**Hand-over note: hand-guided pipe manipulator on a floor pedestal**

The customer is a small firm that equips pipe shops. It sells one machine at a time, about 60 a year, and each goes to a different bay. Their clients still lift steel pipe by sling or by hand, and have had back injuries and crushed fingers. They want a pedestal manipulator: one operator grips a pipe, lifts it, swings it across and sets it down.

**Pipe**
- 168.3 and 219.1 mm outside diameter, 12 to 100 kg.
- Operators pick by eye, up to 200 mm off the pipe's middle. The pipe must stay level.

**Where it works**
- Pipe centre anywhere from 1.3 to 3.2 m from the pedestal's axis, at every height, all round, without ever unwinding.
- From the bare floor to roller beds with the pipe's underside at 1.3 m. Some clients work from a platform and need 2.0 m.
- A crane passes overhead: nothing above 4.6 m.
- A walkway runs behind: nothing on the side away from the load may sweep beyond 1.0 m from the axis.

**Handling**
- No more than 50 N by hand to move a balanced pipe up or down.
- Controls within reach of someone standing on the floor. A stop at the tool and another at the pedestal.
- Two shifts a day for ten years, indoors, with grinding dust.

**Safety**
- If the air fails or a hose bursts, the load stays where it is.
- A pipe can't be let go in mid-air.

**Site**
- Four M24 floor anchors on a 720 mm square.
- Dry works air at 0.7 MPa through G1/2. There is no electric supply at the pedestal.
- Whole machine at most 1,100 kg, for the clients' forklifts and floors.
- Clients' own fitters look after it, so wearing parts should be standard ones.

## Design

## What the pipe asks of the arm

The pipe is held off its middle and must stay level, so the arm has to be rigid down to the grippers. My mass estimates are 49 kg for the tool, 30 for wrist and drop column, 50 for the forearm, 65 for the elbow and 90 for the links.

- Weight to balance at the tool: 49 + 30 + 50 + 65 + 90/2 + 100 = 339 kg, or 3.3 kN.
- Tilting moment on the pedestal, arm straight and level: 179 kg × 9.81 × 4.03 m = 7.1 kN m, plus 3.8 for forearm, elbow and links. I use 11 kN m.
- Pipe 200 mm off its middle: 981 N × 0.2 m = 196 N m at the wrist.

## Carrying 339 kg with a 50 N hand

| Option | At the brief's limits | Verdict |
|---|---|---|
| Rope balancer on a jib | A pipe held 200 mm off its middle hangs tilted | Out |
| Arm with counterweight | 339 kg × 2.0 m on a tail of 1.0 m needs 678 kg; the machine passes 1,400 kg, and the balance is wrong for every other pipe | Out |
| Carriage on a mast | 179 kg at 3.2 m on a 0.6 m wheelbase loads each roller set with 9.4 kN; 0.5 % drag on two sets is 94 N | Out |
| Parallelogram arm with an air cylinder | Pins in roller bearings; pressure follows the pipe's weight | Chosen |

The parallelogram keeps the elbow and wrist axes upright, so these joints swing without lifting anything. Two links of 2,000 mm lie 240 apart. An elbow and a 1,760 forearm reach the near pipes. A straight beam with a trolley would also do that, but would keep its full length in the aisle. The forearm lies on top of the elbow. Hung below, it would pass at chest height when a pipe is on the floor.

## One pressure from floor to top

The cylinder pulls a tail behind the lower pivot. With the links level, its pin sits 167 behind and 172 below that pivot, so the cylinder's lever shrinks together with the links' reach. The ratio of cylinder force to tool load stays between 8.26 and 8.41. One pressure therefore nearly balances a pipe over the whole lift. It is set where the pipe is weighed, so the error reaches 1.8 % of 3.3 kN, or 60 N. The weighed pressure is kept in a small closed reservoir; a piston worked by a cam on the lower pivot must trim that reservoir's volume with height. The cam's curve and the piston's size have to be worked out.

The bore is 250 and the rod 50: 47,124 mm² × 0.7 MPa = 33 kN. The empty arm needs 239 kg × 9.81 × 8.41 = 19.7 kN and a 100 kg pipe adds 981 × 8.41 = 8.3 kN, so it takes 0.594 MPa of the works' 0.7. The supply monitor passes air from 0.6, only 1 % more on estimated masses, and must be set higher.

The full stroke of 270 lifts 2,250 mm. A clamp collar on the rod ends it at 1,500 as delivered, so that the tool's stop button stays at about 1.99 m. Platform users move the collar.

## When the air goes

A flow fuse and a blocking valve sit on the cylinder's port and trap the air. The cylinder also has a spring-applied 33 kN lock, against 28 kN of load. A second, separate path is an upright 25 mm rod through a self-tightening lock on the lower link, 325 from the pivot. Alone it sees 3.3 kN × 2,000/325 = 20 kN, and is rated at 40. The jaws have no such lock: check valves in their cylinders trap the air that keeps them shut.

## Three joints turned by hand

Nothing drives these joints; brakes only park them. Brakes closed by air would let go once the tank is empty, so springs close all three and air opens them. I size them for a pedestal 0.5° out of plumb, with a pad friction of 0.35. At 0.6 MPa the air opens them with 2.5, 1.2 and 1.7 kN, against springs that close with 1.5, 0.6 and 0.4.

| Joint | Torque to hold | Brake gives | Bearing load | Spindle stress |
|---|---|---|---|---|
| Slew | 11,000 × sin 0.5° = 96 N m | 2 × 0.35 × 1,500 N × 0.187 m = 196 N m | 11 kN m / 0.276 m = 40 kN | 155 MPa at 90 mm |
| Elbow | 3,500 × sin 0.5° = 31 N m | 2 × 0.35 × 600 N × 0.147 m = 62 N m | 3.5 / 0.230 = 15 kN | 74 MPa at 80 mm |
| Wrist | 196 × sin 0.5° = 2 N m | 0.35 × 400 N × 0.137 m = 19 N m | (0.196 + 0.055 from its one-sided brake) / 0.081 = 3.1 kN | 23 MPa at 50 mm |

The lower link's twist leans the elbow's axis too. If that link took it all, a forearm at 45° to the links would lean it by 1° × sin 45° = 0.7° and add 3,500 × sin 0.7° × cos 45° = 30 N m. The elbow's brake would then hold with 62 N m against 61, so it needs stronger springs, for which the air's 1.2 kN leaves room, and must be tested there.

Each joint has two opposed taper roller bearings set by a locknut. The slew spindle's stress rises and falls as the arm reaches out and folds, and the elbow spindle's turns with the forearm, so both are 42CrMo4 with ground root radii.

The column, 219 × 10, sees 11 kN m / 328,000 mm³ = 34 MPa away from its hand hole. At the hole's edge about three times that reverses as the arm slews; its fatigue life has to be worked out. With the forearm sideways, 3.5 kN m twists the links. If the lower one (120 × 100 × 4) took it all, that would be 39 MPa.

## Holding a round pipe

Two grippers stand 660 apart. In each, a 100 mm cylinder pulls a crosshead up with 5.15 kN, and two jaws swing in under the pipe and press it against a padded saddle. On a 219 pipe each jaw gives 5,150/2 × 97/235 = 1.06 kN and touches 26.7° below the middle, so one gripper holds 2 × 1.06 × sin 26.7° = 0.95 kN without friction. The worse-loaded gripper needs 0.79 kN. That is a margin of 1.2, where a hanging load asks for 2. Each grip rod needs a spring-applied one-way lock for 2 × 0.79/0.95 × 5.15 = 8.6 kN, let off only by the air that opens the jaws; it adds weight to the tool. Two things have to be worked out: its place, as the raised crosshead leaves only 38 mm under the cylinder's plate, and how it is let off before that air pushes against it.

A 12 kg pipe raises the lift pressure by 0.02 MPa. A valve in the cylinder's second port allows release only within 0.01 MPa of the empty pressure, and both clamp buttons must be pressed. A tap is enough, though: the jaws then close for up to 1.6 s with both hands free to be caught. The valves must stop them if a button is let go.

## Materials and processes at 60 a year

No shape repays a mould or a die, so the machine is cut, turned and welded.

| Pieces | Material | Process, and what it asks |
|---|---|---|
| Base plate | S235 | Flame cut, drilled |
| Ribs, brake brackets | S235 | Mostly laser; flat shapes |
| Column, links, forearm, drop column | S355 | Sawn pipe and hollow section |
| Head sides, elbow sides, jaws, beam | S355 | Laser; holes for pins and bushes reamed later, the beam's drilled |
| Hubs, wrist housing | S355 | Turned; seats ground after welding |
| Slew and elbow spindles | 42CrMo4 | Turned, ground; welded hot, tempered |
| Bolted flanges | S355 | Plasma or laser; counterbores cut in the loose plate, screw holes made after welding |
| Pivot pins | 42CrMo4 | Turned, toughened, ground |
| Cabinet, head covers | DC01; cabinet front and door frame S235 | Laser, folded |
| Forearm cover | Aluminium 5052 | Laser, folded; light, as it is lifted |
| Jaw and saddle pads | NBR | Cut from sheet |

Cylinders, calipers, rod lock, bearings, seals, unions, valves and the 16 litre tank are bought.

## Air lines and logic

With no electric supply, all logic is pneumatic, and most of its valves sit on one plate in a cabinet behind the head. Slew and wrist turn endlessly, so each has a rotary union. The elbow stops at 150° each way, and its hoses pass through the 40 mm bore of its spindle. From there they run under a cover, inside the forearm and, except the wrist brake's, down the drop column.

## Building and servicing

The slew unit is built on the bench, then bolted to the anchored pedestal. Head, cylinder, links, elbow, forearm, wrist and tool follow, then cabinet and hoses. Each brake is held open with air while it is fitted. For service the arm rests at its foot, the inlet valve is locked shut, the tank drained and the cylinder bled.

## Check against the brief

| Target | Verdict |
|---|---|
| 12 to 100 kg, 200 mm off middle | Held, but the margin is **missed**: 0.95 kN per gripper against 0.79 is 1.2, where 2 is asked |
| Pipe stays level | To be tested: with the forearm sideways, 3.5 kN m would twist the lower link by about 1° if it took it all; the links' shares have to be worked out, and the tube enlarged if need be |
| 1.3 to 3.2 m at every height | Met: 1.15 m at worst folded, 3.59 m at the floor |
| Full turn | Met: no stop, and a rotary union |
| Bare floor | Met for 219: the tool could go 36 mm lower. **Missed for 168**: its underside stops 14 mm up before the arm sags; to be tested, or use a batten. The jaw tips are already within 6 mm of the floor: will the buyer accept battens, laid clear of the jaws? |
| Underside at 1.3 m and 2.0 m | Met: 1.46 and 2.22 m with 219 pipe |
| Below 4.6 m | Met: 4.16 m at full lift |
| 1.0 m behind | Met: 0.87 m |
| 50 N by hand | **Missed** by the sum: 60 N plus seal friction, to be tested |
| Controls and stops | Met as delivered: 1.99 m at the tool, 1.15 m at the pedestal. With the collar moved, the tool's stop rises to 2.74 m, beyond reach from the floor: can the buyer's platform users work so? |
| Load stays without air | In height: two locks by calculation, to be tested. In the jaws: **missed**, as only trapped air holds them shut; to be tested for leaks. Sideways: three spring brakes by calculation, to be tested; the elbow's may have almost nothing to spare with the forearm at 45° to the links, until its springs are changed |
| No release in mid-air | To be tested at 12 kg |
| Two shifts, ten years, grinding dust | To be tested, after the hand hole's fatigue sum; weld toes on the column are ground. Roller bearings are sealed or enclosed, but the bare lock rod needs wipers or a bellows |
| Anchors, air, no electrics | Met: four 26 mm holes 720 apart, G1/2 inlet, air valves only |
| 1,100 kg | Met by estimate, 800 to 920 kg; to be weighed |
| Standard wearing parts | Met for bearings, seals and bushes; pads are cut from sheet, and the wrist's brake lining is turned |

Weak spot: if a held pipe is lost, the cylinder is still set for its weight and must be bled before the joints are freed, or the arm leaps up with up to 1 kN. A valve must do this by itself, down to the empty pressure, and keep the joints locked meanwhile; how it tells a lost pipe from a lost signal has to be worked out.

## Open points

The model that follows has none of these changes yet.

- Its release waits for: jaw locks, self-bleeding, pressure trim, elbow brake springs, monitor setting, clamp button logic, lock rod wipers, the sums for the hand hole and the links' twist
- It also waits for: the buyer's answer on the stop's height, and on battens, as a no means a changed tool

design.py (build123d, millimetres) builds the pieces and their assembly, and ends with product, the parts list, where each made piece names the folder of its shop programs. Part 1 of 5:

FILE: design.py
"""Air-balanced pedestal manipulator for pipe: slew, parallelogram lift, elbow, wrist and two jaw grippers."""

import math

from build123d import *


# ---------------------------------------------------------------- axes
SLEW, DROOP, FOREARM_TURN, TOOL_TURN = -20, 35.5, 25, 34  # headings as drawn; the links slope down by DROOP
PIVOT_Z, PIVOT_GAP, LINK, ELBOW_REACH, FOREARM, DROP = 2628, 240, 2000, 270, 1760, 1130
ELBOW_SWING = 150  # each way from straight
PAYLOAD_KG, AIR_MPA = 100, 0.7

# ---------------------------------------------------------------- fasteners and fits
PITCH = {4: 0.7, 5: 0.8, 6: 1, 8: 1.25, 10: 1.5, 12: 1.75, 16: 2, 20: 2.5}
CLEAR = {4: 4.5, 5: 5.5, 6: 6.6, 8: 9, 10: 11, 12: 13.5, 16: 17.5}
HEAD_D = {4: 7, 5: 8.5, 6: 10, 8: 13, 10: 16, 12: 18, 16: 24}
COUNTERBORE = {6: 11, 8: 15, 10: 18, 12: 20, 16: 26}
BUTTON = {5: (9.5, 2.75), 6: (10.5, 3.3), 8: (14, 4.4), 10: (17.5, 5.5)}
G_HALF, G_HALF_PITCH = 20.955, 1.814  # ISO 228 G1/2
G_LIFT, G_DRAIN = (26.441, 1.814), (13.157, 1.337)  # ISO 228 G3/4 and G1/4, with their pitches
WELD_PLAY, SPIGOT_PLAY, PIN_PLAY, CONE_PLAY, SEAT_PRESS, BUSH_PRESS = 0.2, 0.1, 0.04, 0.01, 0.06, 0.04  # on the diameter
LEAD_IN, SEAT_RELIEF = 1, (2.5, 0.4)  # relief: width and depth, at the bottom of a ground seat
SHOULDER_R = {90: 2, 80: 1.5, 50: 1}  # by a taper bearing's bore: the largest radius that ISO 355 lets its cone clear

# ---------------------------------------------------------------- pedestal
BASE, BASE_T = 800, 40
ANCHOR_SPAN, ANCHOR_D, JACK_SPAN, GROUT_SPAN, GROUT_D, DRAIN_D = 720, 26, 620, 380, 210, 170
COLUMN_D, COLUMN_TOP = 219, 1510
COLUMN_WALL, INLET_Z, INLET_SOCKET, INLET_PROUD, INLET_TAIL = 10, 450, (27, 26), 14, 40
HAND_HOLE_Z, HAND_HOLE_D, HATCH, HATCH_SCREWS = 1345, 90, (120, 140), 116  # reaches the slew union from the far side
STATION_Z, STATION, STATION_BEND, STATION_SPAN = 1100, (80, 160, 56), 4, 90  # second stop button and lowering key on the far side: width, height, depth
BASE_GUSSET, COLUMN_RIB, HUB_RIB = (288, 285, 20, 25), (62, 82, 15, 8), (40, 72, 12, 6)  # length, height, thickness, snipe
HUB_RIB_TURN = 27
FLANGE_D, FLANGE_T = 410, 30
FLANGE_CIRCLE, FLANGE_SCREWS, FLANGE_BORE, REGISTER_DEPTH = 350, 12, 166, 20  # M16

# ---------------------------------------------------------------- slew unit; heights above the hub flange
HUB_Z = COLUMN_TOP + 2 * FLANGE_T
SLEW_BEARING, SLEW_SEATS = (90, 140, 32, 24), (6, 282)  # ISO 355 32018 X, and where the cones' backs lie
SLEW_HUB_D, SLEW_NECK_D, SLEW_HUB_TOP, SLEW_DISC_Z, SLEW_CAP_T = 180, 176, 288, 237, 17
SLEW_SPIGOT_D, SLEW_HUB_FOOT, SLEW_HUB_BORE, SLEW_CAP_CIRCLE = 170, -42, 126, 158
SLEW_COLLAR, SLEW_DISC = (260, 25), (410, 218)  # diameter and thickness; diameter and screw circle
DISC_T, RING_T, RING_INSET = 8, 25, 13
RING_WIDTH, DISC_SCREWS = 18, 6  # with the windows in the discs
RING_SCREW_INSET, RING_LUG, FRICTION_W, TIP_HOLE = 45, 16, 56, 7  # inset: from the rim; the pads' track ends at 34
STACK = 2 * DISC_T + RING_T
JOURNAL_D, SPINDLE_FLANGE_D, SPINDLE_FLANGE_T = 110, 250, 25
SPINDLE_STUB_D, SLEW_TAIL_D, WELD_GROOVE, AIR_BORE, HEAD_CIRCLE, HEAD_SCREWS = 100, 80, 14, 28, 200, 8
SLEW_NUT, SLEW_SEAL, SLEW_TAIL_SEAL = (90, 120, 20.3), (110, 130, 12), (80, 140, 13)  # GUK; DIN 3760
UNION_TAP = 20
UNION_THREAD, UNION_ARM_Z, UNION_TOP, SLEW_UNION_ARM, WRIST_UNION_ARM = (30, 2, 15), 11, 85, 77.5, 44.5
CALIPER_INSET, CALIPER_BACK, CALIPER_HOLES, CALIPER_WASHER = 18, 85, (2, 40), (16, 8.4, 1.6)
CALIPER_GAP, FIXED_PAD_GAP = 4, 1  # a caliper opens to 46 and shuts to 38; three plates to EN 10029 make a disc of 39.3 to 44.3
SLEW_CALIPER_BORE, ELBOW_CALIPER_BORE = 80, 60
SLEW_SPRINGS, ELBOW_SPRINGS, WRIST_SPRINGS = 1500, 600, 400  # newtons with which springs close each brake; air opens it

# ---------------------------------------------------------------- head; x points to the rear
HEAD_Z, HEAD_TOP, HEAD_HALF, FORK, SIDE_T = 1985, 2965, 140, 140, 10
HEAD_BASE_W, HEAD_BASE_T, HEAD_GUSSET = 380, 25, (34, 185, 12, 6)
ANCHOR, NOSE_R, NOSE_ROOT_Z, NOSE_KNEE = (-555, 1808), 60, 2300, (-522, 1946)  # the cylinder's foot pin and the bracket round it
BACK_H, TIE, HOSE_HOLE = 315, (40, 110, 2948), (40, 75)  # tie: middle, width, height; hole: y, height
SIDE_WINDOW = (0, 2410, 150, 200)  # under the cover
ARM_W, ARM_H, ARM_ROOT, ARM_LEVELS = 30, 25, 60, (2465, 2855)
COVER_T, COVER_BEND, COVER_GAP, COVER_SPAN, COVER_CORNER, COVER_LIPS = 1.5, 2, 25, (2240, 2975), 45, (22, 70)
COVER_HALF, COVER_EYE_D, COVER_DOT_D = 143, 30, 10
COVER_NOTCHES = (92, 31)
COVER_SCREWS = [(-83, -41), (83, -41), (-83, 41), (83, 41), (95, PIVOT_GAP)]  # from the lower pivot
COVER_DOTS = [(19, -41), (19, 41), (-108, 0), (62, 0), (92, 0)]
SLEW_POST, SLEW_POST_FOOT, BRAKE_ARM_W, BRAKE_ARM_T, BRAKE_WEB_T = (40, 40, 140), 1770, 64, 15, 20
MOUNT_H, MOUNT_T, MOUNT_SPAN, MOUNT_ROWS = 75, 12, 200, (-12, 35)  # the slew brake's mount; its rows of screws are from the top of the head's base

# ---------------------------------------------------------------- parallelogram
LOWER_TUBE, UPPER_TUBE, TUBE_SETBACK = (120, 100, 4), (100, 80, 3), 90  # width, depth, wall
PIN_D, LINK_BEARING, BOSS_D, BOSS_BORE, SPACER = 40, (40, 68, 38), 80, 62, (50, 5.5)  # SL04 5008
SHIM_T = 0.5  # chosen at assembly to fill the welded fork
BOSS_LIP, SPACER_RIM, SLEEVE_COLLAR = 4, 67, (60, 60)  # centre the spacers and the sleeve until the pin is in
BEARING_SPAN = 2 * (FORK - SPACER[1] - SHIM_T)
WASHER_D, WASHER_T = 56, 6
PIN_THREAD, PIN_SHORT, LOCK_WASHER = 24, 0.3, (19.5, 13, 2)
CHEEK_R, CHEEK_T, CHEEK_FOOT = 58, 10, 76
END_T, LINK_HOLE_D, VENT_D = 8, 55, 40  # plates that close the tubes
TAIL_TIP, TAIL_TIE_D, TAIL_R, TAIL_T, TAIL_LAP = (235, -128), 40, 45, 15, (372, 84)  # from the lower pivot along the link; lap: length, width
TAIL_DOTS, TAIL_DOT_D = [(163, -60), (127, -88)], 10
TAIL = (167, -172)  # the rod's pin: from here the cylinder's lever follows the links' reach within 1 %, so that one pressure balances the whole lift
EYE_SPACER, EYE_PLAY = (52, 29.3), 0.7
CAP, CAP_T, BARREL_D, BODY_SPAN = 270, 55, 264, (60, 670)
BORE, STROKE, ROD_D = 250, 270, 50
PISTON_T, PISTON_FRONT, STROKE_BELOW, TIE_RODS, PORT_Y = 110, 555, 11, 220, 40  # at the foot of the stroke the jaws all but touch the floor
LOCK_HEAD, FUSE_L, BLOCKING_BODY = (200, 100), 30, 50  # the cylinder's own lock, on its nose, and the valves on its port
SENSING_BODY, EYE_NECK = (32, 32, 36), 45  # the valve in the cylinder's second port; from the rod's pin to its shoulder
STOP_COLLAR, COLLAR_SLIT, COLLAR_SCREW, BUFFER = (90, 24), 2, (35, 14), (100, 54, 10)  # collar: diameter, width; screw: from the axis, seat; buffer: outside, bore, thickness
STROKE_SET = 168  # where the collar ends the stroke as delivered: the stop button stays under 2000
ROD_PLUG, ROD_PLAY, ROD_PIN_D, ROD_TIP_THREAD = 40, 0.2, 8, 16  # the rod is pinned into its eye
LOCK_AT, LOCK_Y, LOCK_BLOCK, LOCK_ROD_D, LOCK_FOOT_Z, LOCK_TIP_Z = 325, -185, 80, 25, 2072, 3670
ROD_EYE, ROD_TIP_H = (45, 24, 66), 40  # eye: square, below and above its pin
STUD_D, STUD_FOOT_D, SOCKET_D, SOCKET_SHANK_D, SOCKET_HOLE, TRUNNION = 32, 70, 66, 56, 57, (40, 55)
LOCK_RELEASE, STUD_WASHER = (70, 60), (37, 13, 3)  # the rod lock's release cylinder, under its block; ISO 7093

# ---------------------------------------------------------------- elbow bracket; from its lower pin
DECK_Z, DECK_T, DECK_SPAN, LOWER_DECK_Z, LOWER_DECK_T, WEB_T = 115, 12, (-440, -70), 20, 10, 5
LOBE_R, ELBOW_NOSE, ELBOW_CHIN, ELBOW_BELLY = 56, -443, -17, -45
ELBOW_TIE, ELBOW_TIE_AT, ELBOW_TIE_HOLE = (60, 8), (15, 140), 30  # between the links: height, thickness; x, z
CLIP_HOLES, CLIP_PITCH, CLIP_Z = (-276, -161), 17, 55
ELBOW_POST, ELBOW_POST_FOOT, POST_GUSSET, POST_HOLE = (25, 70, 235), 60, (62, 52, 8, 5), (9, 205)  # hole: diameter, height
STOP_Y, STOP_Z, STOP_BLOCK, STOP_PAD = 125, 28, (50, 50, 20), (40, 34, 38, 9)  # block: width, height, thickness; pad: belly, ends, length, stud
STOP_RING_T, STOP_TONGUE, DOG_W, DOG_T, STOP_PIN = 20, (44, 96), 26, 25, (8, 45)  # tongue: width, reach

# ---------------------------------------------------------------- forearm; heights above the elbow deck
ELBOW_BEARING, ELBOW_SEATS = (80, 125, 29, 22), (80, 310)  # ISO 355 32016 X
ELBOW_HUB_D, ELBOW_NECK_D, ELBOW_HUB_SPAN, ELBOW_CAP_T, ELBOW_DISC_Z = 160, 156, (73, 343), 12, 126
ELBOW_HUB_BORE, ELBOW_RECESS_D, ELBOW_CAP_CIRCLE = 116, 142, 141
ELBOW_FOOT_D, ELBOW_STUB, ELBOW_SPINDLE_BORE = 100, 12, 40
ELBOW_COLLAR, ELBOW_DISC = (255, 20), (330, 205)
ELBOW_NUT, ELBOW_SEAL, ELBOW_TAIL_SEAL = (80, 105, 18.5), (95, 115, 12), (70, 125, 12)  # GUK; DIN 3760
BOX, BOX_WALL, BOX_Z, BOX_END = 120, 3, 278, -1116
BOX_END_T = 12  # the plate that leads the pipe's bending out to the box's walls
BOX_ROOT = -math.ceil(10 * math.sqrt((ELBOW_HUB_D / 2) ** 2 - (BOX / 2 - BOX_WALL) ** 2)) / 10  # where the side walls meet the hub
HOSE_SLOT, PIPE_HOLE, HOOD_POSTS, HOOD_POST_D = (-230, 130, 34), (10, 85), (-360, -700, -1040), 20
PIPE_D, PIPE_WALL, BEND_R = 101.6, 3, 89  # 3 1/2 inch pipe with a short-radius elbow to ASME B16.9
BEND_GUSSET, HUB_GUSSET = (270, 120, 8), (85, 66, 8, 6)
HOOD_W, HOOD_H, HOOD_POST_L, HOOD_R, HOOD_FRONT, HOOD_REAR, HOOD_LIP, HOOD_LAP = 140, 164, 70, 88, -1131, -58, 66, 24
BAND_SLOT = (8, 26, 32)  # width, length, middle below the top
HOOD_TOP = BOX_Z + BOX / 2 + HOOD_POST_L + COVER_T

# ---------------------------------------------------------------- wrist; heights above the forearm's flange
WRIST_Z, WRIST_FLANGE_D, WRIST_FLANGE_T, WRIST_HOUSING_D, WRIST_FOOT = -12, 155, 15, 110, -130
WRIST_BEARING, WRIST_SEATS = (50, 80, 20, 15.5), (-117, -36)  # ISO 355 32010 X
WRIST_SPIGOT_D, WRIST_TOP, WRIST_BORE, WRIST_CIRCLE, WRIST_HEAD = 98, -10, 72, 130, (72, 16)
WELD_RELIEF = 7  # in the tool flange, for the weld under the wrist disc
WRIST_NUT, WRIST_SEAL = (50, 70, 14), (60, 80, 10)  # GUK; DIN 3760
WRIST_DISC_D, WRIST_DISC_T, WRIST_DISC_Z = 370, 12, -137
BRAKE_X, BRAKE_BODY, BRAKE_HOLES, BRAKE_SHOE, LINING_T, BRAKE_GAP = 137, (80, 88), 60, (40, 8), 4, 2
TOOL_FLANGE_D, TOOL_FLANGE_T, TOOL_CIRCLE = 190, 20, 160

# ---------------------------------------------------------------- tool; heights above the beam
DROP_TUBE, DROP_WALL, DROP_RIB, FOOT_GUSSET = 100, 3, (38, 50, 8, 6), (70, 100, 8, 6)
DROP_L = DROP + WRIST_DISC_Z - WRIST_DISC_T - TOOL_FLANGE_T
BEAM_T, BEAM_MIDDLE, BEAM_END, GRIPPER_X = 15, (250, 145), 145, 330
BEAM_NECK, BEAM_NECK_R, DROP_HOLE_Z = 90, 8, 22
GRIP_BODY, GRIP_H, GRIP_EDGE = 126, 90, 6
GRIP_BORE, GRIP_STROKE, GRIP_ROD_D, GRIP_HOLES = 100, 40, 25, 94
GRIP_PLATE_T, GRIP_CHEEK_T, GRIP_CHEEK_H, JAW_T, JAW_PLAY, GRIP_LINK_T, GRIP_LINK_R = 12, 8, 36, 25, 0.75, 6, 13
JAW_PIVOT, JAW_PIN, CROSS_PIN, CROSS_TOP, EYE_R = (175, -100), (80, -118), (80, -156), -105, 15
JAW_PIN_D, LINK_PIN_D, JAW_BUSH_D, LINK_BUSH_D = 16, 12, 20, 16  # ISO 4379 bushes
JAW_KNEE, JAW_HEEL, JAW_TOE = (202, -218), (228, -224), (181, -341)
JAW_SEAT, JAW_RAKE = (157, -326), 14  # the middle of the face that carries the pad, and its lean
JAW_PAD, PAD_POCKET, PAD_LIP = (26, 10), 5, 4  # length and thickness; it is let in, over a lip
SADDLE, SADDLE_Z, SADDLE_PAD_T, SADDLE_GAP, LEG_W = (90, 84, 8), -152, 6, 4, 24
SENSOR, SENSOR_Y, SENSOR_HOLES, LEG_FOOT_W, PLUNGER_D, PLUNGER_PROUD = (30, 30, 14), -128, 18, 38, 6, 3
BAR_D, BAR_WALL, BAR_BEND, BAR_HALF, BAR_TOP, BAR_FOOT, BAR_REACH, BAR_SLOPE = 30, 2, 60, 328, 311, 15, 160, 59
RAIL_Z, PANEL_X, PANEL_W, PANEL_T, CLAMP, CLAMP_T, CLAMP_HOLES = 199, 240, 72, 4, 100, 6, 66
BUTTON_HOLES, BUTTON_BODY, HANDLE_SEAT = 32, (44, 36, 26), (84, 8)
HEAD_ROW, HOIST_ROW, CLAMP_ROW = -38, 14, 66  # down each plate from its middle: lock or stop, raise or lower, clamp
PANEL_HOLE, PANEL_THREAD, MUSHROOM_D = 22.5, (22, 1.5, 12), 40  # IEC 60947-5-1 panel hole; stop and lock face the operator

# ---------------------------------------------------------------- cabinet and tank, on the head
CABINET_X, CABINET_Z, CABINET = 334, 2405, (500, 490, 620)
SHELL_T, FRONT_T, FRAME_T, FRAME_W = 1.5, 3, 6, 28
VALVE_PLATE, VALVE_POST, POST_THREAD = (420, 500, 5), (30, 20), 12
VALVE_DEPTH, VALVE_HOLES, GROMMET_HOLE, GROMMET_BORE = 40, 44, 25, 19
TANK_X, TANK_Z, TANK_D, TANK_L, TANK_DOME, TANK_FEET = 523, 2280, 200, 456, 65, 370
BUNDLE_OUT, ARM_OUT, SUPPLY_IN, LIFT_OUT = (0, 2855), (36, 2855), (122, 2436), (-122, 2436)  # y, z
BRAKE_OUT, SIGNAL_OUT, LOCK_OUT = (156, 2436), (-156, 2436), (-122, 2496)
TUBE_Y = FORK - 5  # signal tubes are tied to the head's sides, 38 outside the sweep of the tail pin's screws
TANK_OUT, TANK_PIPE_D, TANK_PIPE_TOP, TANK_STAY, TANK_SEAM, TANK_BOSS = (358, -170), 16, 2398, 70, (6, 1.5), (22, 14)  # seam: width, height; boss: diameter, length
TANK_RAIL = (60, 5)  # stiffens the floor from which the tank hangs
# Valves on their plate: across and up from its middle
FILTER_AT, MONITOR_AT, EMPTY_AT = (150, -130), (150, 10), (150, 105)
RESERVOIR_AT, SELECTOR_AT, WEIGHING_AT, HOIST_AT, LIMIT_AT = (75, -225), (75, -75), (75, -20), (75, 35), (75, 105)
CHECK_AT, MANIFOLD_AT, BRAKE_VALVE_AT, CONNECTOR_AT, CLAMPED_AT = (0, -200), (0, -60), (0, 45), (0, 140), (0, 215)
LOWERING_AT, GUARD_AT, TOGGLE_AT = (-75, -70), (-75, 100), (-75, 215)
ISOLATING_AT, AMPLIFIER_AT, GRIP_VALVE_AT = (-150, -175), (-150, -100), (-150, 170)
FREE_AND, WEIGH_AND, COMMAND_AND = (-75, 45), (-75, -210), (-75, 160)
BUTTON_OR, KEY_OR, RESET_OR = (-75, -10), (-75, -150), (-150, 70)

UP, DOWN = (Align.CENTER, Align.CENTER, Align.MIN), (Align.CENTER, Align.CENTER, Align.MAX)
SUB = Mode.SUBTRACT


def sin(angle):
    return math.sin(math.radians(angle))


def cos(angle):
    return math.cos(math.radians(angle))


def ring(circle, count, start=0):
    return [(circle / 2 * cos(start + k * 360 / count), circle / 2 * sin(start + k * 360 / count)) for k in range(count)]


def square(span, other=None):
    return [(a * span / 2, b * (other or span) / 2) for a, b in ((1, 1), (-1, 1), (-1, -1), (1, -1))]


def tangent(point, centre, radius, side):
    """Where a line from the point touches the circle."""
    dx, dy = point[0] - centre[0], point[1] - centre[1]
    angle = math.atan2(dy, dx) + side * math.acos(radius / math.hypot(dx, dy))
    return centre[0] + radius * math.cos(angle), centre[1] + radius * math.sin(angle)


def outline(*corners):
    """A flat shape through corners (x, y) or (x, y, radius)."""
    with BuildSketch() as shape:
        Polygon(*[c[:2] for c in corners], align=None)
        for x, y, *radius in corners:
            if radius:
                fillet(shape.vertices().sort_by_distance((x, y, 0))[0], radius[0])
    return shape.sketch


def broken(profile):
    """The (radius, z) points of a profile of (diameter, z) or (diameter, z, chamfer)."""
    corners, points = [Vector(p[0] / 2, p[1]) for p in profile], []
    for k, (corner, given) in enumerate(zip(corners, profile)):
        if len(given) > 2:
            points += [corner + (other - corner).normalized() * given[2] for other in (corners[k - 1], corners[(k + 1) % len(corners)])]
        else:
            points.append(corner)
    return [(p.X, p.Y) for p in points]


def section(profile):
    """The half section of a round piece, to be revolved about Z."""
    with BuildSketch(Plane.XZ) as half:
        Polygon(*broken(profile), align=None)
    return half.sketch


def sleeve(outside, bore, length, edge=0.5):
    return [(bore, 0, edge), (outside, 0, edge), (outside, length, edge), (bore, length, edge)]


def box_section(width, depth, wall):
    with BuildSketch() as tube:
        RectangleRounded(width, depth, 2 * wall)
        RectangleRounded(width - 2 * wall, depth - 2 * wall, wall, mode=SUB)
    return tube.sketch


def blind(d, depth):
    Cylinder(d / 2, depth, align=DOWN, mode=SUB)


def drilled(d, depth):
    """A blind hole that ends in the drill's point."""
    blind(d, depth)
    with Locations((0, 0, -depth)):
        Cone(0, d / 2, 0.3 * d, align=DOWN, mode=SUB)


def tapped(d, depth):
    """A blind thread with its core hole three pitches deeper."""
    blind(d, depth)
    blind(round(d - PITCH[d], 1), depth + 3 * PITCH[d])


def sunk(d):
    """Clearance hole and counterbore for ISO 4762."""
    Hole(CLEAR[d] / 2)
    blind(COUNTERBORE[d], d + 1)


def countersunk(d, below=0):
    """Clearance hole and countersink for ISO 10642."""
    Hole(CLEAR[d] / 2)
    top = 1.12 * d + below
    Cone(CLEAR[d] / 2, top, top - CLEAR[d] / 2, align=DOWN, mode=SUB)


def bevel(d, size, z=0, way=1):
    """Opens the mouth of the central bore at 45 degrees; way is 1 where the metal lies above z."""
    revolve(section([(0, z), (d + 2 * size, z), (d, z + way * size), (0, z + way * size)]), Axis.Z, mode=SUB)


def on(z, points):
    return Locations(*[(x, y, z) for x, y in points])


def flange(start, end, height, t=COVER_T, r=COVER_BEND):
    """Folds a flange up from the edge start to end of a sheet that lies to its left."""
    run = Vector(*end) - Vector(*start)
    with BuildSketch(Plane(end, x_dir=(run.Y, -run.X, 0), z_dir=-run)) as fold:
        with Locations((0, r + t)):
            Circle(r + t)
            Circle(r, mode=SUB)
        Rectangle(r + t, r + t, align=Align.MIN, mode=Mode.INTERSECT)
        with Locations((r, r + t)):
            Rectangle(t, height - r - t, align=Align.MIN)
    extrude(fold.sketch, run.length, dir=-run.normalized())


def gusset(length, height, t, snipe):
    with BuildPart() as part:
        extrude(outline((snipe, 0), (length, 0), (length, 3), (3, height), (0, height), (0, snipe)), t)
    return part.part


def turned(profile):
    with BuildPart() as part:
        revolve(section(profile), Axis.Z)
    return part.part


def spindle(profile, roots):
    """Turned, with a radius at the root of each loaded shoulder: (diameter, z, radius)."""
    with BuildPart() as part:
        revolve(section(profile), Axis.Z)
        for d, z, radius in roots:
            fillet(part.edges().filter_by(GeomType.CIRCLE).sort_by_distance((d / 2, 0, z))[0], radius)
    return part.part


def tube(d, wall, length):
    with BuildPart() as part:
        with BuildSketch():
            Circle(d / 2)
            Circle(d / 2 - wall, mode=SUB)
        extrude(amount=length)
    return part.part


def slab(length, width, t):
    with BuildPart() as part:
        with BuildSketch():
            Rectangle(length, width)
        extrude(amount=t)
    return part.part


# ================================================================ pedestal
def make_base_plate():
    with BuildPart() as part:
        with BuildSketch():
            RectangleRounded(BASE, BASE, 20)
            Circle(DRAIN_D / 2, mode=SUB)
            with Locations(*square(GROUT_SPAN)):
                Circle(GROUT_D / 2, mode=SUB)
        extrude(amount=BASE_T)
        with on(BASE_T, square(ANCHOR_SPAN)):
            Hole(ANCHOR_D / 2)
        with on(BASE_T, square(JACK_SPAN)):
            Hole(20 / 2)  # M20 levelling screws
    return part.part


def make_base_gusset():
    return gusset(*BASE_GUSSET)


def make_column():
    with BuildPart() as part:
        add(tube(COLUMN_D, COLUMN_WALL, COLUMN_TOP - BASE_T))
        with Locations(Plane((0, COLUMN_D / 2, INLET_Z - BASE_T), z_dir=(0, 1, 0))):
            blind(INLET_SOCKET[0], 2 * COLUMN_WALL)
        with Locations(Plane((0, COLUMN_D / 2, STATION_Z - BASE_T), z_dir=(0, 1, 0))):
            blind(GROMMET_HOLE, 2 * COLUMN_WALL)
        with Locations(Plane((0, COLUMN_D / 2, HAND_HOLE_Z - BASE_T), x_dir=(0, 0, 1), z_dir=(0, 1, 0))):
            blind(HAND_HOLE_D, 4 * COLUMN_WALL)
            with on(0, HATCH_HOLES):
                blind(6, 2 * COLUMN_WALL)
    return part.part


HATCH_HOLES, HATCH_WRAP = [(HATCH_SCREWS / 2, 0), (-HATCH_SCREWS / 2, 0)], round(math.degrees(2 * HATCH[0] / COLUMN_D))


def rolled(radius, high, wrap):
    """A rolled sheet about the x axis, standing on z = 0."""
    with BuildPart() as part:
        with BuildSketch(Plane.XZ.rotated((0, 0, -wrap / 2))):
            with Locations((radius, 0)):
                Rectangle(COVER_T, high, align=Align.MIN)
        revolve(axis=Axis.Z, revolution_arc=wrap)
    return part.part


def make_column_hatch():
    with BuildPart() as part:
        add(rolled(COLUMN_D / 2, HATCH[1], HATCH_WRAP))
        with Locations(*[Plane((COLUMN_D / 2 + COVER_T, 0, HATCH[1] / 2 + z), z_dir=(1, 0, 0)) for z, _ in HATCH_HOLES]):
            Hole(7 / 2)
    return part.part


STATION_HOLES = [(0, STATION_SPAN / 2), (0, -STATION_SPAN / 2)]
STATION_Y = math.sqrt((COLUMN_D / 2) ** 2 - (STATION[0] / 2 - PANEL_T) ** 2) + STATION[2]


def make_station_bracket():
    """Outer face at z = 0; its legs are welded to the column."""
    half, end = STATION[0] / 2 - PANEL_T - STATION_BEND, STATION[1] / 2
    with BuildPart() as part:
        with BuildSketch():
            Rectangle(2 * half, 2 * end)
            with Locations(*STATION_HOLES):
                Circle(PANEL_HOLE / 2, mode=SUB)
        extrude(amount=PANEL_T)
        flange((half, -end), (half, end), STATION[2], PANEL_T, STATION_BEND)
        flange((-half, end), (-half, -end), STATION[2], PANEL_T, STATION_BEND)
    return part.part


def make_column_rib():
    return gusset(*COLUMN_RIB)


FLANGE_HOLES = ring(FLANGE_CIRCLE, FLANGE_SCREWS, 15)


def make_column_flange():
    """Lies with its counterbores downward; its register centres the slew hub."""
    with BuildPart() as part:
        with BuildSketch():
            Circle(FLANGE_D / 2)
            Circle(FLANGE_BORE / 2, mode=SUB)
        extrude(amount=FLANGE_T)
        Cylinder(SLEW_SPIGOT_D / 2, REGISTER_DEPTH, align=UP, mode=SUB)
        bevel(SLEW_SPIGOT_D, LEAD_IN)
        with on(FLANGE_T, FLANGE_HOLES):
            sunk(16)
    return part.part


# ================================================================ slew unit
def make_hub_flange():
    with BuildPart() as part:
        with BuildSketch():
            Circle(FLANGE_D / 2)
            Circle(SLEW_SPIGOT_D / 2, mode=SUB)
        extrude(amount=FLANGE_T)
        with on(FLANGE_T, FLANGE_HOLES):
            Hole(16 / 2)
    return part.part


def make_hub_rib():
    return gusset(*HUB_RIB)


def seats(bearing, backs, bore, foot, top, between=()):
    """The inside of a hub, from top to foot: two bearing seats with a shoulder each."""
    outside, width = bearing[1] - SEAT_PRESS, bearing[2]
    low, high = backs[0] + width, backs[1] - width
    return [(outside, top, 1), (outside, high), (bore, high), *between, (bore, low), (outside, low), (outside, foot, 1)]


def reliefs(bearing, backs):
    """The grooves into which the grinding wheel runs out, as (diameter, from, to)."""
    d, low, high = bearing[1] + 2 * SEAT_RELIEF[1], backs[0] + bearing[2], backs[1] - bearing[2]
    return [(d, low - SEAT_RELIEF[0], low), (d, high, high + SEAT_RELIEF[0])]


def relieve(grooves):
    for d, start, end in grooves:
        with Locations((0, 0, end)):
            blind(d, end - start)


SLEW_RELIEFS, ELBOW_RELIEFS = reliefs(SLEW_BEARING, SLEW_SEATS), reliefs(ELBOW_BEARING, ELBOW_SEATS)
SLEW_COLLAR_Z = SLEW_DISC_Z - SLEW_COLLAR[1]
SLEW_HUB = [
    (SLEW_SPIGOT_D - SPIGOT_PLAY, SLEW_HUB_FOOT, 1), (SLEW_SPIGOT_D - SPIGOT_PLAY, 0), (SLEW_HUB_D, 0), (SLEW_HUB_D, SLEW_COLLAR_Z),
    (SLEW_NECK_D, SLEW_COLLAR_Z), (SLEW_NECK_D, SLEW_HUB_TOP, 1), *seats(SLEW_BEARING, SLEW_SEATS, SLEW_HUB_BORE, SLEW_HUB_FOOT, SLEW_HUB_TOP)]


def make_slew_hub():
    with BuildPart() as part:
        revolve(section(SLEW_HUB), Axis.Z)
        relieve(SLEW_RELIEFS)
        with on(SLEW_HUB_TOP, ring(SLEW_CAP_CIRCLE, 6)):
            tapped(6, 15)
        with Locations(Pos(SLEW_UNION_ARM, 0, SLEW_HUB_FOOT) * Rot(180, 0, 0)):
            tapped(4, 11)
    return part.part


def collar(size, neck, disc, window=None):
    with BuildPart() as part:
        with BuildSketch():
            Circle(size[0] / 2)
            Circle((neck + WELD_PLAY) / 2, mode=SUB)
            if window:
                with PolarLocations(disc[1] / 2, DISC_SCREWS):
                    SlotOverall(*window, rotation=90, mode=SUB)
        extrude(amount=size[1])
        with on(size[1], ring(disc[1], DISC_SCREWS, 30)):
            Hole(8 / 2)
    return part.part


def ring_holes(disc):
    """Inside the pads' track."""
    return ring(disc[0] - 2 * RING_SCREW_INSET, DISC_SCREWS, 30)


def brake_disc(disc, neck):
    """The half of a double disc that is screwed to the collar."""
    with BuildPart() as part:
        with BuildSketch():
            Circle(disc[0] / 2)
            Circle((neck + WELD_PLAY) / 2, mode=SUB)
            inner, outer = neck / 2 + 14, disc[0] / 2 - 42
            with PolarLocations((inner + outer) / 2, DISC_SCREWS):
                SlotOverall(72, outer - inner, rotation=90, mode=SUB)
            with Locations(*ring(disc[1], DISC_SCREWS, 30)):
                Circle(CLEAR[8] / 2, mode=SUB)
        extrude(amount=DISC_T)
        with on(DISC_T, ring_holes(disc)):
            Hole(6 / 2)
    return part.part


def disc_ring(disc):
    """Backs the pads' track; the screws pass through lugs on its inside."""
    rim, screws = disc[0] / 2 - RING_INSET, disc[0] / 2 - RING_SCREW_INSET
    with BuildPart() as part:
        with BuildSketch():
            Circle(rim)
            Circle(rim - RING_WIDTH, mode=SUB)
            with PolarLocations((screws + rim - RING_WIDTH) / 2, DISC_SCREWS, 30):
                SlotCenterToCenter(rim - RING_WIDTH - screws, RING_LUG)
        extrude(amount=RING_T)
        with on(RING_T, ring_holes(disc)):
            Hole(CLEAR[6] / 2)
    return part.part


def friction_ring(disc):
    with BuildPart() as part:
        add(tube(disc[0], FRICTION_W, DISC_T))
        with on(DISC_T, ring_holes(disc)):
            countersunk(6, 0.2)
    return part.part


def make_slew_collar():
    return collar(SLEW_COLLAR, SLEW_NECK_D, SLEW_DISC)


def make_slew_disc():
    return brake_disc(SLEW_DISC, SLEW_NECK_D)


def make_slew_disc_ring():
    return disc_ring(SLEW_DISC)


def make_slew_friction_ring():
    return friction_ring(SLEW_DISC)


def cap_profile(outside, t, bearing, seal):
    """A bearing cap: a spigot for the hub's bore, and the seal's seat from the outer face."""
    spigot = bearing[1] - SPIGOT_PLAY
    return [(seal[0] + 2, -4, 0.5), (spigot, -4, 0.5), (spigot, 0), (outside, 0, 0.5), (outside, t, 1), (seal[1], t, 1), (seal[1], t - seal[2]), (seal[0] + 2, t - seal[2])]


SLEW_CAP = cap_profile(SLEW_NECK_D, SLEW_CAP_T, SLEW_BEARING, SLEW_SEAL)


def make_slew_cap():
    with BuildPart() as part:
        revolve(section(SLEW_CAP), Axis.Z)
        with on(SLEW_CAP_T, ring(SLEW_CAP_CIRCLE, 6)):
            countersunk(6, 0.2)
    return part.part


SPINDLE_FLANGE_Z = HEAD_Z - HEAD_BASE_T - SPINDLE_FLANGE_T - HUB_Z
SLEW_THREAD = (SLEW_SEATS[0] - SLEW_NUT[2] - 1, SLEW_SEATS[0] + 3)  # M90 x 2
SLEW_LAND_D = SLEW_BEARING[0] - CONE_PLAY
SLEW_TAIL_Z = SLEW_HUB_FOOT  # flush, so that a spanner reaches the union's hexagon
SLEW_SPINDLE = [
    (UNION_THREAD[0], SLEW_TAIL_Z), (SLEW_TAIL_D, SLEW_TAIL_Z, 1.5), (SLEW_TAIL_D, SLEW_THREAD[0]), (SLEW_LAND_D, SLEW_THREAD[0], 1.5),
    (SLEW_LAND_D, SLEW_SEATS[1]), (JOURNAL_D, SLEW_SEATS[1], 1.5), (JOURNAL_D, SPINDLE_FLANGE_Z), (SPINDLE_STUB_D - SPIGOT_PLAY, SPINDLE_FLANGE_Z),
    (SPINDLE_STUB_D - SPIGOT_PLAY, SPINDLE_FLANGE_Z + SPINDLE_FLANGE_T + 8, 1), (AIR_BORE, SPINDLE_FLANGE_Z + SPINDLE_FLANGE_T + 8, 1),
    (AIR_BORE, SLEW_TAIL_Z + UNION_TAP), (UNION_THREAD[0], SLEW_TAIL_Z + UNION_TAP)]
SLEW_ROOTS = [(SLEW_LAND_D, SLEW_SEATS[1], SHOULDER_R[SLEW_BEARING[0]])]


def make_slew_spindle():
    return spindle(SLEW_SPINDLE, SLEW_ROOTS)


HEAD_HOLES = ring(HEAD_CIRCLE, HEAD_SCREWS, 22.5)


def make_spindle_flange():
    """Is welded to the spindle from both sides: a fillet below, and above in a groove that is filled and faced."""
    with BuildPart() as part:
        with BuildSketch():
            Circle(SPINDLE_FLANGE_D / 2)
            Circle(SPINDLE_STUB_D / 2, mode=SUB)
        extrude(amount=SPINDLE_FLANGE_T)
        bevel(SPINDLE_STUB_D, WELD_GROOVE, SPINDLE_FLANGE_T, -1)
        with on(SPINDLE_FLANGE_T, HEAD_HOLES):
            Hole(16 / 2)
    return part.part


# ================================================================ head
MOUNT_SCREWS = [(side * MOUNT_SPAN / 2, z) for z in MOUNT_ROWS for side in (-1, 1)]


def make_head_base():
    with BuildPart() as part:
        with BuildSketch():
            RectangleRounded(2 * HEAD_HALF, HEAD_BASE_W, 15)
            Circle(SPINDLE_STUB_D / 2, mode=SUB)
        extrude(amount=HEAD_BASE_T)
        bevel(SPINDLE_STUB_D, LEAD_IN)
        with on(HEAD_BASE_T, HEAD_HOLES):
            Hole(CLEAR[16] / 2)
        with Locations(*[Plane((HEAD_HALF, y, HEAD_BASE_T + z), z_dir=(1, 0, 0)) for y, z in MOUNT_SCREWS[:2]]):
            tapped(10, 18)
    return part.part


LOCK_X = -LOCK_AT * cos(DROOP)
LOCK_Z = PIVOT_Z - LOCK_AT * sin(DROOP)


def make_head_side():
    """Drawn about the lower pivot; the bracket in front carries the cylinder's foot."""
    foot, top, nose = HEAD_Z - PIVOT_Z, HEAD_TOP - PIVOT_Z, (ANCHOR[0], ANCHOR[1] - PIVOT_Z)
    knee, heel = (NOSE_KNEE[0], NOSE_KNEE[1] - PIVOT_Z), (-HEAD_HALF, foot)
    with BuildPart() as part:
        with BuildSketch():
            add(outline(heel, (HEAD_HALF, foot), (HEAD_HALF, top, 40), (-HEAD_HALF, top, 40), (-HEAD_HALF, NOSE_ROOT_Z - PIVOT_Z, 30),
                        knee, tangent(knee, nose, NOSE_R, 1), tangent(heel, nose, NOSE_R, -1)))
            with Locations(nose):
                Circle(NOSE_R)
            with Locations((SIDE_WINDOW[0], SIDE_WINDOW[1] - PIVOT_Z)):
                RectangleRounded(*SIDE_WINDOW[2:], 50, mode=SUB)
        extrude(amount=SIDE_T)
        with on(SIDE_T, [(0, 0), (0, PIVOT_GAP), nose]):
            Hole(PIN_D / 2)
        with on(SIDE_T, COVER_SCREWS):
            Hole(6 / 2)
    return part.part


def make_head_gusset():
    return gusset(*HEAD_GUSSET)


def make_head_back():
    with BuildPart() as part:
        with BuildSketch():
            Rectangle(2 * FORK, BACK_H, align=(Align.CENTER, Align.MIN))
            with Locations(HOSE_HOLE):
                Circle(GROMMET_HOLE / 2, mode=SUB)
        extrude(amount=SIDE_T)
        with on(SIDE_T, MOUNT_SCREWS[2:]):
            Hole(10 / 2)
    return part.part


def make_head_tie():
    return slab(TIE[1], 2 * FORK, SIDE_T)


def make_cabinet_arm():
    with BuildPart() as part:
        Box(ARM_H, ARM_W, CABINET_X - ARM_ROOT, align=DOWN)
        tapped(10, 22)
    return part.part


def head_cover():
    """Outer face at z = 0, drawn about the lower pivot. The deep rear flange is notched for the cabinet's arms and hoses."""
    half, fold = COVER_HALF - COVER_T - COVER_BEND, COVER_T + COVER_BEND
    foot, top = COVER_SPAN[0] - PIVOT_Z, COVER_SPAN[1] - PIVOT_Z - fold
    with BuildPart() as part:
        with BuildSketch():
            add(outline((-half, foot), (half, foot), (half, top, COVER_CORNER), (-half, top, COVER_CORNER)))
            with Locations((0, 0), (0, PIVOT_GAP)):
                Circle(COVER_EYE_D / 2, mode=SUB)
            with Locations(*COVER_SCREWS):
                Circle(CLEAR[6] / 2, mode=SUB)
            with Locations(*COVER_DOTS):
                Circle(COVER_DOT_D / 2, mode=SUB)
        extrude(amount=COVER_T)
        flange((half, foot), (half, top - COVER_CORNER), COVER_LIPS[1])
        flange((half - COVER_CORNER, top), (COVER_CORNER - half, top), COVER_LIPS[0])
        flange((-half, top - COVER_CORNER), (-half, foot), COVER_LIPS[0])
        for z, notch in zip(ARM_LEVELS, COVER_NOTCHES):
            with Locations((COVER_HALF, z - PIVOT_Z, COVER_T + COVER_GAP + SIDE_T - 3)):
                Box(2 * fold, notch, COVER_LIPS[1], align=UP, mode=SUB)
    return part.part


def make_far_head_cover():
    return head_cover()


def make_near_head_cover():
    with BuildPart() as part:
        mirror(head_cover(), Plane.YZ)
    return part.part


SLEW_PAD_R = SLEW_DISC[0] / 2 - CALIPER_INSET
SLEW_POST_X = SLEW_PAD_R + CALIPER_BACK
BRAKE_ARM_Z = SLEW_POST_FOOT + SLEW_POST[2]


def brake_post(size, levels, spare=None):
    """Stands on z = 0 with the caliper on its face x = 0. The holes are a size larger than their screws, to centre the caliper on its disc."""
    with BuildPart() as part:
        Box(*size, align=(Align.MIN, Align.CENTER, Align.MIN))
        with Locations(*[Plane((size[0], 0, z), z_dir=(1, 0, 0)) for z in levels]):
            sunk(10)
        if spare:
            with Locations(Plane((size[0], 0, spare[1]), z_dir=(1, 0, 0))):
                Hole(spare[0] / 2)
    return part.part


def make_slew_brake_post():
    return brake_post(SLEW_POST, [HUB_Z + SLEW_DISC_Z + z - SLEW_POST_FOOT for z in CALIPER_HOLES])


def make_brake_arm():
    with BuildPart() as part:
        with BuildSketch(), Locations((HEAD_HALF, 0)):
            RectangleRounded(SLEW_POST_X + SLEW_POST[0] - HEAD_HALF, BRAKE_ARM_W, 6, align=(Align.MIN, Align.CENTER))
        extrude(amount=BRAKE_ARM_T)
    return part.part


def make_brake_web():
    """Hangs the brake arm from its mount."""
    under, back = HEAD_Z - HEAD_BASE_T - BRAKE_ARM_Z - BRAKE_ARM_T, HEAD_HALF + MOUNT_T
    with BuildPart() as part:
        extrude(outline((HEAD_HALF, 0), (225, 0), (225, 4), (185, 45, 30), (180, under + MOUNT_H), (back, under + MOUNT_H), (back, under), (HEAD_HALF, under)), BRAKE_WEB_T)
    return part.part


def make_brake_mount():
    """Is screwed to the head's back and to the edge of its base."""
    with BuildPart() as part:
        with BuildSketch(), Locations((0, -HEAD_BASE_T)):
            RectangleRounded(2 * FORK, MOUNT_H, 5, align=(Align.CENTER, Align.MIN))
        extrude(amount=MOUNT_T)
        with on(MOUNT_T, MOUNT_SCREWS):
            Hole(CLEAR[10] / 2)
    return part.part


# ================================================================ parallelogram
def link_tube(size):
    with BuildPart() as part:
        extrude(box_section(size[1], size[0], size[2]), LINK - 2 * TUBE_SETBACK)
    return part.part


def make_lower_link():
    """The lock socket's shank passes through both side walls."""
    with BuildPart() as part:
        add(link_tube(LOWER_TUBE))
        with Locations(Plane((0, 0, LOCK_AT - TUBE_SETBACK), z_dir=(0, 1, 0))):
            Hole(SOCKET_HOLE / 2)
    return part.part


def make_upper_link():
    return link_tube(UPPER_TUBE)


def make_lower_link_end():
    """Carries the link's twist from the cheeks to the tube; the hoses pass through its hole."""
    with BuildPart() as part:
        with BuildSketch():
            RectangleRounded(*LOWER_TUBE[:2], 2 * LOWER_TUBE[2])
            Circle(LINK_HOLE_D / 2, mode=SUB)
        extrude(amount=END_T)
    return part.part


def make_upper_link_end():
    with BuildPart() as part:
        with BuildSketch():
            RectangleRounded(*UPPER_TUBE[:2], 2 * UPPER_TUBE[2])
            Circle(VENT_D / 2, mode=SUB)
        extrude(amount=END_T)
    return part.part


def make_link_cheek():
    """Stands on the link's end plate, next to the tube's side wall."""
    foot = (TUBE_SETBACK - END_T, CHEEK_FOOT / 2)
    x, y = tangent(foot, (0, 0), CHEEK_R, 1)
    with BuildPart() as part:
        with BuildSketch():
            add(outline((x, -y), (foot[0], -foot[1]), foot, (x, y)))
            Circle(CHEEK_R)
            Circle((BOSS_D + WELD_PLAY) / 2, mode=SUB)
        extrude(amount=CHEEK_T)
    return part.part


def make_tail_plate():
    crest, belly, lap, half = (175, 56), (20, -95), TAIL_LAP[0], TAIL_LAP[1] / 2
    out = (Vector(*TAIL_TIP) - Vector(*TAIL)).normalized().rotate(Axis.Z, -90) * TAIL_R
    with BuildPart() as part:
        with BuildSketch():
            add(outline((-lap, -half, 15), (-170, -half, 60), (*belly, 100), tangent(belly, TAIL, TAIL_R, 1), *[(x + out.X, y + out.Y) for x, y in (TAIL, TAIL_TIP)],
                        tangent(crest, TAIL_TIP, TAIL_R, -1), (*crest, 30), (-50, crest[1], 60), (-170, half, 60), (-lap, half, 15)))
            with Locations(TAIL, TAIL_TIP):
                Circle(TAIL_R)
            Circle((BOSS_D + WELD_PLAY) / 2, mode=SUB)
            with Locations(TAIL_TIP):
                Circle((TAIL_TIE_D + WELD_PLAY) / 2, mode=SUB)
            with Locations((-LOCK_AT, 0)):
                Circle((SOCKET_SHANK_D + WELD_PLAY) / 2, mode=SUB)
        extrude(amount=TAIL_T)
        with on(TAIL_T, [TAIL]):
            Hole(PIN_D / 2)
        with on(TAIL_T, TAIL_DOTS):
            Hole(TAIL_DOT_D / 2)
    return part.part


FORK_OUT, TAIL_OUT = FORK + SIDE_T, LOWER_TUBE[0] / 2 + TAIL_T
TAIL_TIE_END = TAIL_OUT + 8


def make_tail_tie():
    """Is welded through the tips of both tail plates."""
    with BuildPart() as part:
        Cylinder(TAIL_TIE_D / 2, 2 * TAIL_TIE_END)
    return part.part


BOSS_ENDS = (-BEARING_SPAN / 2 - BOSS_LIP, BEARING_SPAN / 2 + BOSS_LIP)
LINK_SEATS = (-BEARING_SPAN / 2, BEARING_SPAN / 2 - 0.5)  # one seat is deeper: only the other locates
LINK_BOSS = [(BOSS_D, BOSS_ENDS[0], 1), (BOSS_D, BOSS_ENDS[1], 1), *seats(LINK_BEARING, LINK_SEATS, BOSS_BORE, *BOSS_ENDS)]


def make_link_boss():
    return turned(LINK_BOSS)


def pin_profile(half):
    """A little short of its fork, so that the end washers clamp the plates."""
    end = half - PIN_SHORT
    return [(0, -end), (PIN_D - PIN_PLAY, -end, 1.5), (PIN_D - PIN_PLAY, end, 1.5), (0, end)]


PIVOT_PIN, TAIL_PIN = pin_profile(FORK_OUT), pin_profile(TAIL_OUT)


def pin(profile):
    with BuildPart() as part:
        revolve(section(profile), Axis.Z)
        with Locations(Pos(0, 0, profile[-1][1]), Pos(0, 0, profile[0][1]) * Rot(180, 0, 0)):
            tapped(12, PIN_THREAD)
    return part.part


def make_pivot_pin():
    return pin(PIVOT_PIN)


def make_tail_pin():
    return pin(TAIL_PIN)


PIN_WASHER = sleeve(WASHER_D, CLEAR[12], WASHER_T)
BEARING_SPACER = [(PIN_D + 0.3, 0, 0.3), (SPACER[0], 0, 0.3), (SPACER[0], 1.5), (SPACER_RIM, 1.5, 0.5), (SPACER_RIM, SPACER[1], 1), (PIN_D + 0.3, SPACER[1], 1)]
SLEEVE_L = BEARING_SPAN - 2 * LINK_BEARING[2]  # between the inner rings, so that the pin's screws clamp a solid stack
COLLAR_SPAN = ((SLEEVE_L - SLEEVE_COLLAR[1]) / 2, (SLEEVE_L + SLEEVE_COLLAR[1]) / 2)
BEARING_SLEEVE = [
    (PIN_D + 1, 0, 1), (SPACER[0], 0, 0.5), (SPACER[0], COLLAR_SPAN[0]), (SLEEVE_COLLAR[0], COLLAR_SPAN[0], 1),
    (SLEEVE_COLLAR[0], COLLAR_SPAN[1], 1), (SPACER[0], COLLAR_SPAN[1]), (SPACER[0], SLEEVE_L, 0.5), (PIN_D + 1, SLEEVE_L, 1)]
EYE_SLEEVE = sleeve(EYE_SPACER[0], PIN_D + 0.3, EYE_SPACER[1])


def make_pin_washer():
    return turned(PIN_WASHER)


def make_bearing_spacer():
    return turned(BEARING_SPACER)


def make_bearing_sleeve():
    return turned(BEARING_SLEEVE)


def make_eye_spacer():
    return turned(EYE_SLEEVE)


def make_stop_buffer():
    """Two lie round the piston rod, on the cylinder's nose."""
    with BuildPart() as part:
        with BuildSketch():
            Circle(BUFFER[0] / 2)
            Circle(BUFFER[1] / 2, mode=SUB)
            split(bisect_by=Plane.YZ.offset(COLLAR_SLIT / 2))
        extrude(amount=BUFFER[2])
    return part.part


# ================================================================ second lift brake: an upright rod through a rod lock on the lower link
SOCKET_L = -LOCK_Y - LOCK_BLOCK / 2 - TAIL_OUT - 2  # the lock floats on its trunnion, and finds the rod

LOCK_SOCKET = [  # welded to both tail plates
    (0, -TAIL_OUT - TAIL_TIE_END), (SOCKET_SHANK_D, -TAIL_OUT - TAIL_TIE_END, 1), (SOCKET_SHANK_D, 0), (SOCKET_D, 0), (SOCKET_D, SOCKET_L, 1),
    (TRUNNION[0], SOCKET_L, 1), (TRUNNION[0], SOCKET_L - TRUNNION[1] - 2), (0, SOCKET_L - TRUNNION[1] - 2)]
ROD_SEAT_Z = ROD_EYE[2] - ROD_PLUG
LOCK_ROD_L = LOCK_TIP_Z - ROD_TIP_H - LOCK_FOOT_Z - ROD_SEAT_Z
ROD_TIP = [(0, -ROD_TIP_THREAD), (12, -ROD_TIP_THREAD, 1.2), (12, -4), (9.4, -4), (9.4, 0), (LOCK_ROD_D, 0, 0.5), (LOCK_ROD_D, 10), (8, ROD_TIP_H), (0, ROD_TIP_H)]
STUD_BASE, STUD_GRIP = -LOCK_Y - ROD_EYE[0] / 2 - FORK_OUT - 0.5, ROD_EYE[0] + 1
ROD_STUD = [(0, -STUD_BASE), (STUD_FOOT_D, -STUD_BASE, 0.5), (STUD_FOOT_D, 0), (STUD_D - PIN_PLAY, 0), (STUD_D - PIN_PLAY, STUD_GRIP, 0.8), (0, STUD_GRIP)]


def make_lock_socket():
    return turned(LOCK_SOCKET)


def make_rod_stud():
    with BuildPart() as part:
        revolve(section(ROD_STUD), Axis.Z)
        with Locations((0, 0, STUD_GRIP)):
            tapped(12, PIN_THREAD)
    return part.part


def make_rod_tip():
    return turned(ROD_TIP)


def make_lock_rod():
    with BuildPart() as part:
        Cylinder(LOCK_ROD_D / 2, LOCK_ROD_L, align=UP)
        with Locations((0, 0, LOCK_ROD_L)):
            tapped(12, 22)
        with Locations(Plane((0, 0, ROD_PLUG / 2), z_dir=(0, 1, 0))):
            Hole(ROD_PIN_D / 2)
    return part.part


def make_rod_eye():
    side, below, above = ROD_EYE
    with BuildPart() as part:
        with Locations((0, 0, -below)):
            Box(side, side, below + above, align=UP)
        with Locations(Plane.XZ):
            Hole(STUD_D / 2)
        with Locations((0, 0, above)):
            blind(LOCK_ROD_D + ROD_PLAY, ROD_PLUG)
        with Locations(Plane((0, 0, ROD_SEAT_Z + ROD_PLUG / 2), z_dir=(0, 1, 0))):
            Hole(ROD_PIN_D / 2)
    return part.part


# ================================================================ elbow bracket
ELBOW_PAD_R = ELBOW_DISC[0] / 2 - CALIPER_INSET
ELBOW_POST_X = -ELBOW_REACH - ELBOW_PAD_R - CALIPER_BACK
WEB_X, WEB_SPAN = (DECK_SPAN[0] + 8, DECK_SPAN[1] - 8 - WEB_T), (LOWER_DECK_Z + LOWER_DECK_T, DECK_Z - DECK_T)


def make_elbow_side():
    with BuildPart() as part:
        with BuildSketch():
            add(outline((ELBOW_NOSE, ELBOW_CHIN, 28), (-150, ELBOW_BELLY, 300), (LOBE_R, ELBOW_BELLY, 40), (LOBE_R, PIVOT_GAP), (-LOBE_R, PIVOT_GAP),
                        (-LOBE_R, 195, 40), (-105, DECK_Z, 8), (ELBOW_NOSE, DECK_Z)))
            with Locations((0, PIVOT_GAP)):
                Circle(LOBE_R)
        extrude(amount=SIDE_T)
        with on(SIDE_T, [(0, 0), (0, PIVOT_GAP)]):
            Hole(PIN_D / 2)
        with on(SIDE_T, [(x + (k - 1.5) * CLIP_PITCH, CLIP_Z) for x in CLIP_HOLES for k in range(4)]):
            Hole(CLEAR[8] / 2)
    return part.part


def deck():
    with BuildSketch() as shape:
        with Locations((sum(DECK_SPAN) / 2, 0)):
            Rectangle(DECK_SPAN[1] - DECK_SPAN[0], 2 * FORK)
        with Locations((-ELBOW_REACH, 0)):
            Circle((ELBOW_FOOT_D + WELD_PLAY) / 2, mode=SUB)
        with Locations((-140, 0)):
            SlotOverall(190, 70, rotation=90, mode=SUB)
    return shape.sketch


def make_upper_deck():
    """Its tongue carries the brake post."""
    half = ELBOW_POST[1] / 2
    with BuildPart() as part:
        with BuildSketch():
            add(deck())
            add(outline((ELBOW_POST_X, -half), (DECK_SPAN[0], -2 * half), (DECK_SPAN[0], 2 * half), (ELBOW_POST_X, half)))
        extrude(amount=DECK_T)
    return part.part


def make_stop_block():
    """Stands on the deck beside the spindle, with a pad screwed into each face."""
    with BuildPart() as part:
        with BuildSketch():
            Rectangle(*STOP_BLOCK[:2], align=(Align.CENTER, Align.MIN))
        extrude(amount=STOP_BLOCK[2])
        with on(STOP_BLOCK[2], [(0, STOP_Z)]):
            Hole(8 / 2)
    return part.part


def make_lower_deck():
    # Decks and webs lie between the side plates
    with BuildPart() as part:
        with BuildSketch():
            add(deck())
            with Locations((-380, 0)):
                SlotOverall(190, 50, rotation=90, mode=SUB)
        extrude(amount=LOWER_DECK_T)
    return part.part


def make_elbow_web():
    return slab(2 * FORK, WEB_SPAN[1] - WEB_SPAN[0], WEB_T)


def make_elbow_tie():
    with BuildPart() as part:
        with BuildSketch():
            Rectangle(2 * FORK, ELBOW_TIE[0])
            Circle(ELBOW_TIE_HOLE / 2, mode=SUB)
        extrude(amount=ELBOW_TIE[1])
    return part.part


def make_elbow_brake_post():
    return brake_post(ELBOW_POST, [DECK_Z + ELBOW_DISC_Z - z - ELBOW_POST_FOOT for z in CALIPER_HOLES], POST_HOLE)


def make_post_gusset():
    return gusset(*POST_GUSSET)


ELBOW_CAP_Z = ELBOW_HUB_SPAN[0] - ELBOW_CAP_T
ELBOW_THREAD = (ELBOW_SEATS[1] - 3, ELBOW_SEATS[1] + ELBOW_NUT[2] + 2)  # M80 x 2
ELBOW_LAND_D, ELBOW_SPINDLE_FOOT = ELBOW_BEARING[0] - CONE_PLAY, LOWER_DECK_Z - DECK_Z - ELBOW_STUB
ELBOW_SPINDLE = [
    (ELBOW_SPINDLE_BORE, ELBOW_SPINDLE_FOOT, 1), (ELBOW_FOOT_D, ELBOW_SPINDLE_FOOT, 1), (ELBOW_FOOT_D, 0), (JOURNAL_D, 0), (JOURNAL_D, ELBOW_CAP_Z - 2, 1),
    (ELBOW_SEAL[0], ELBOW_CAP_Z - 2), (ELBOW_SEAL[0], ELBOW_SEATS[0], 1.5), (ELBOW_LAND_D, ELBOW_SEATS[0]), (ELBOW_LAND_D, ELBOW_THREAD[1], 1.5),
    (ELBOW_TAIL_SEAL[0], ELBOW_THREAD[1]), (ELBOW_TAIL_SEAL[0], ELBOW_HUB_SPAN[1] + 2, 1.5), (ELBOW_SPINDLE_BORE, ELBOW_HUB_SPAN[1] + 2, 1)]
ELBOW_ROOTS = [(ELBOW_LAND_D, ELBOW_SEATS[0], SHOULDER_R[ELBOW_BEARING[0]]), (ELBOW_SEAL[0], ELBOW_CAP_Z - 2, 2)]


def make_elbow_spindle():
    return spindle(ELBOW_SPINDLE, ELBOW_ROOTS)


# ================================================================ forearm
ELBOW_COLLAR_Z = ELBOW_DISC_Z + ELBOW_COLLAR[1]
RECESS_SPAN = (ELBOW_SEATS[0] + ELBOW_BEARING[2] + 8, ELBOW_SEATS[1] - ELBOW_BEARING[2] - 8)  # between the bearings, to save the lift cylinder 6 kg
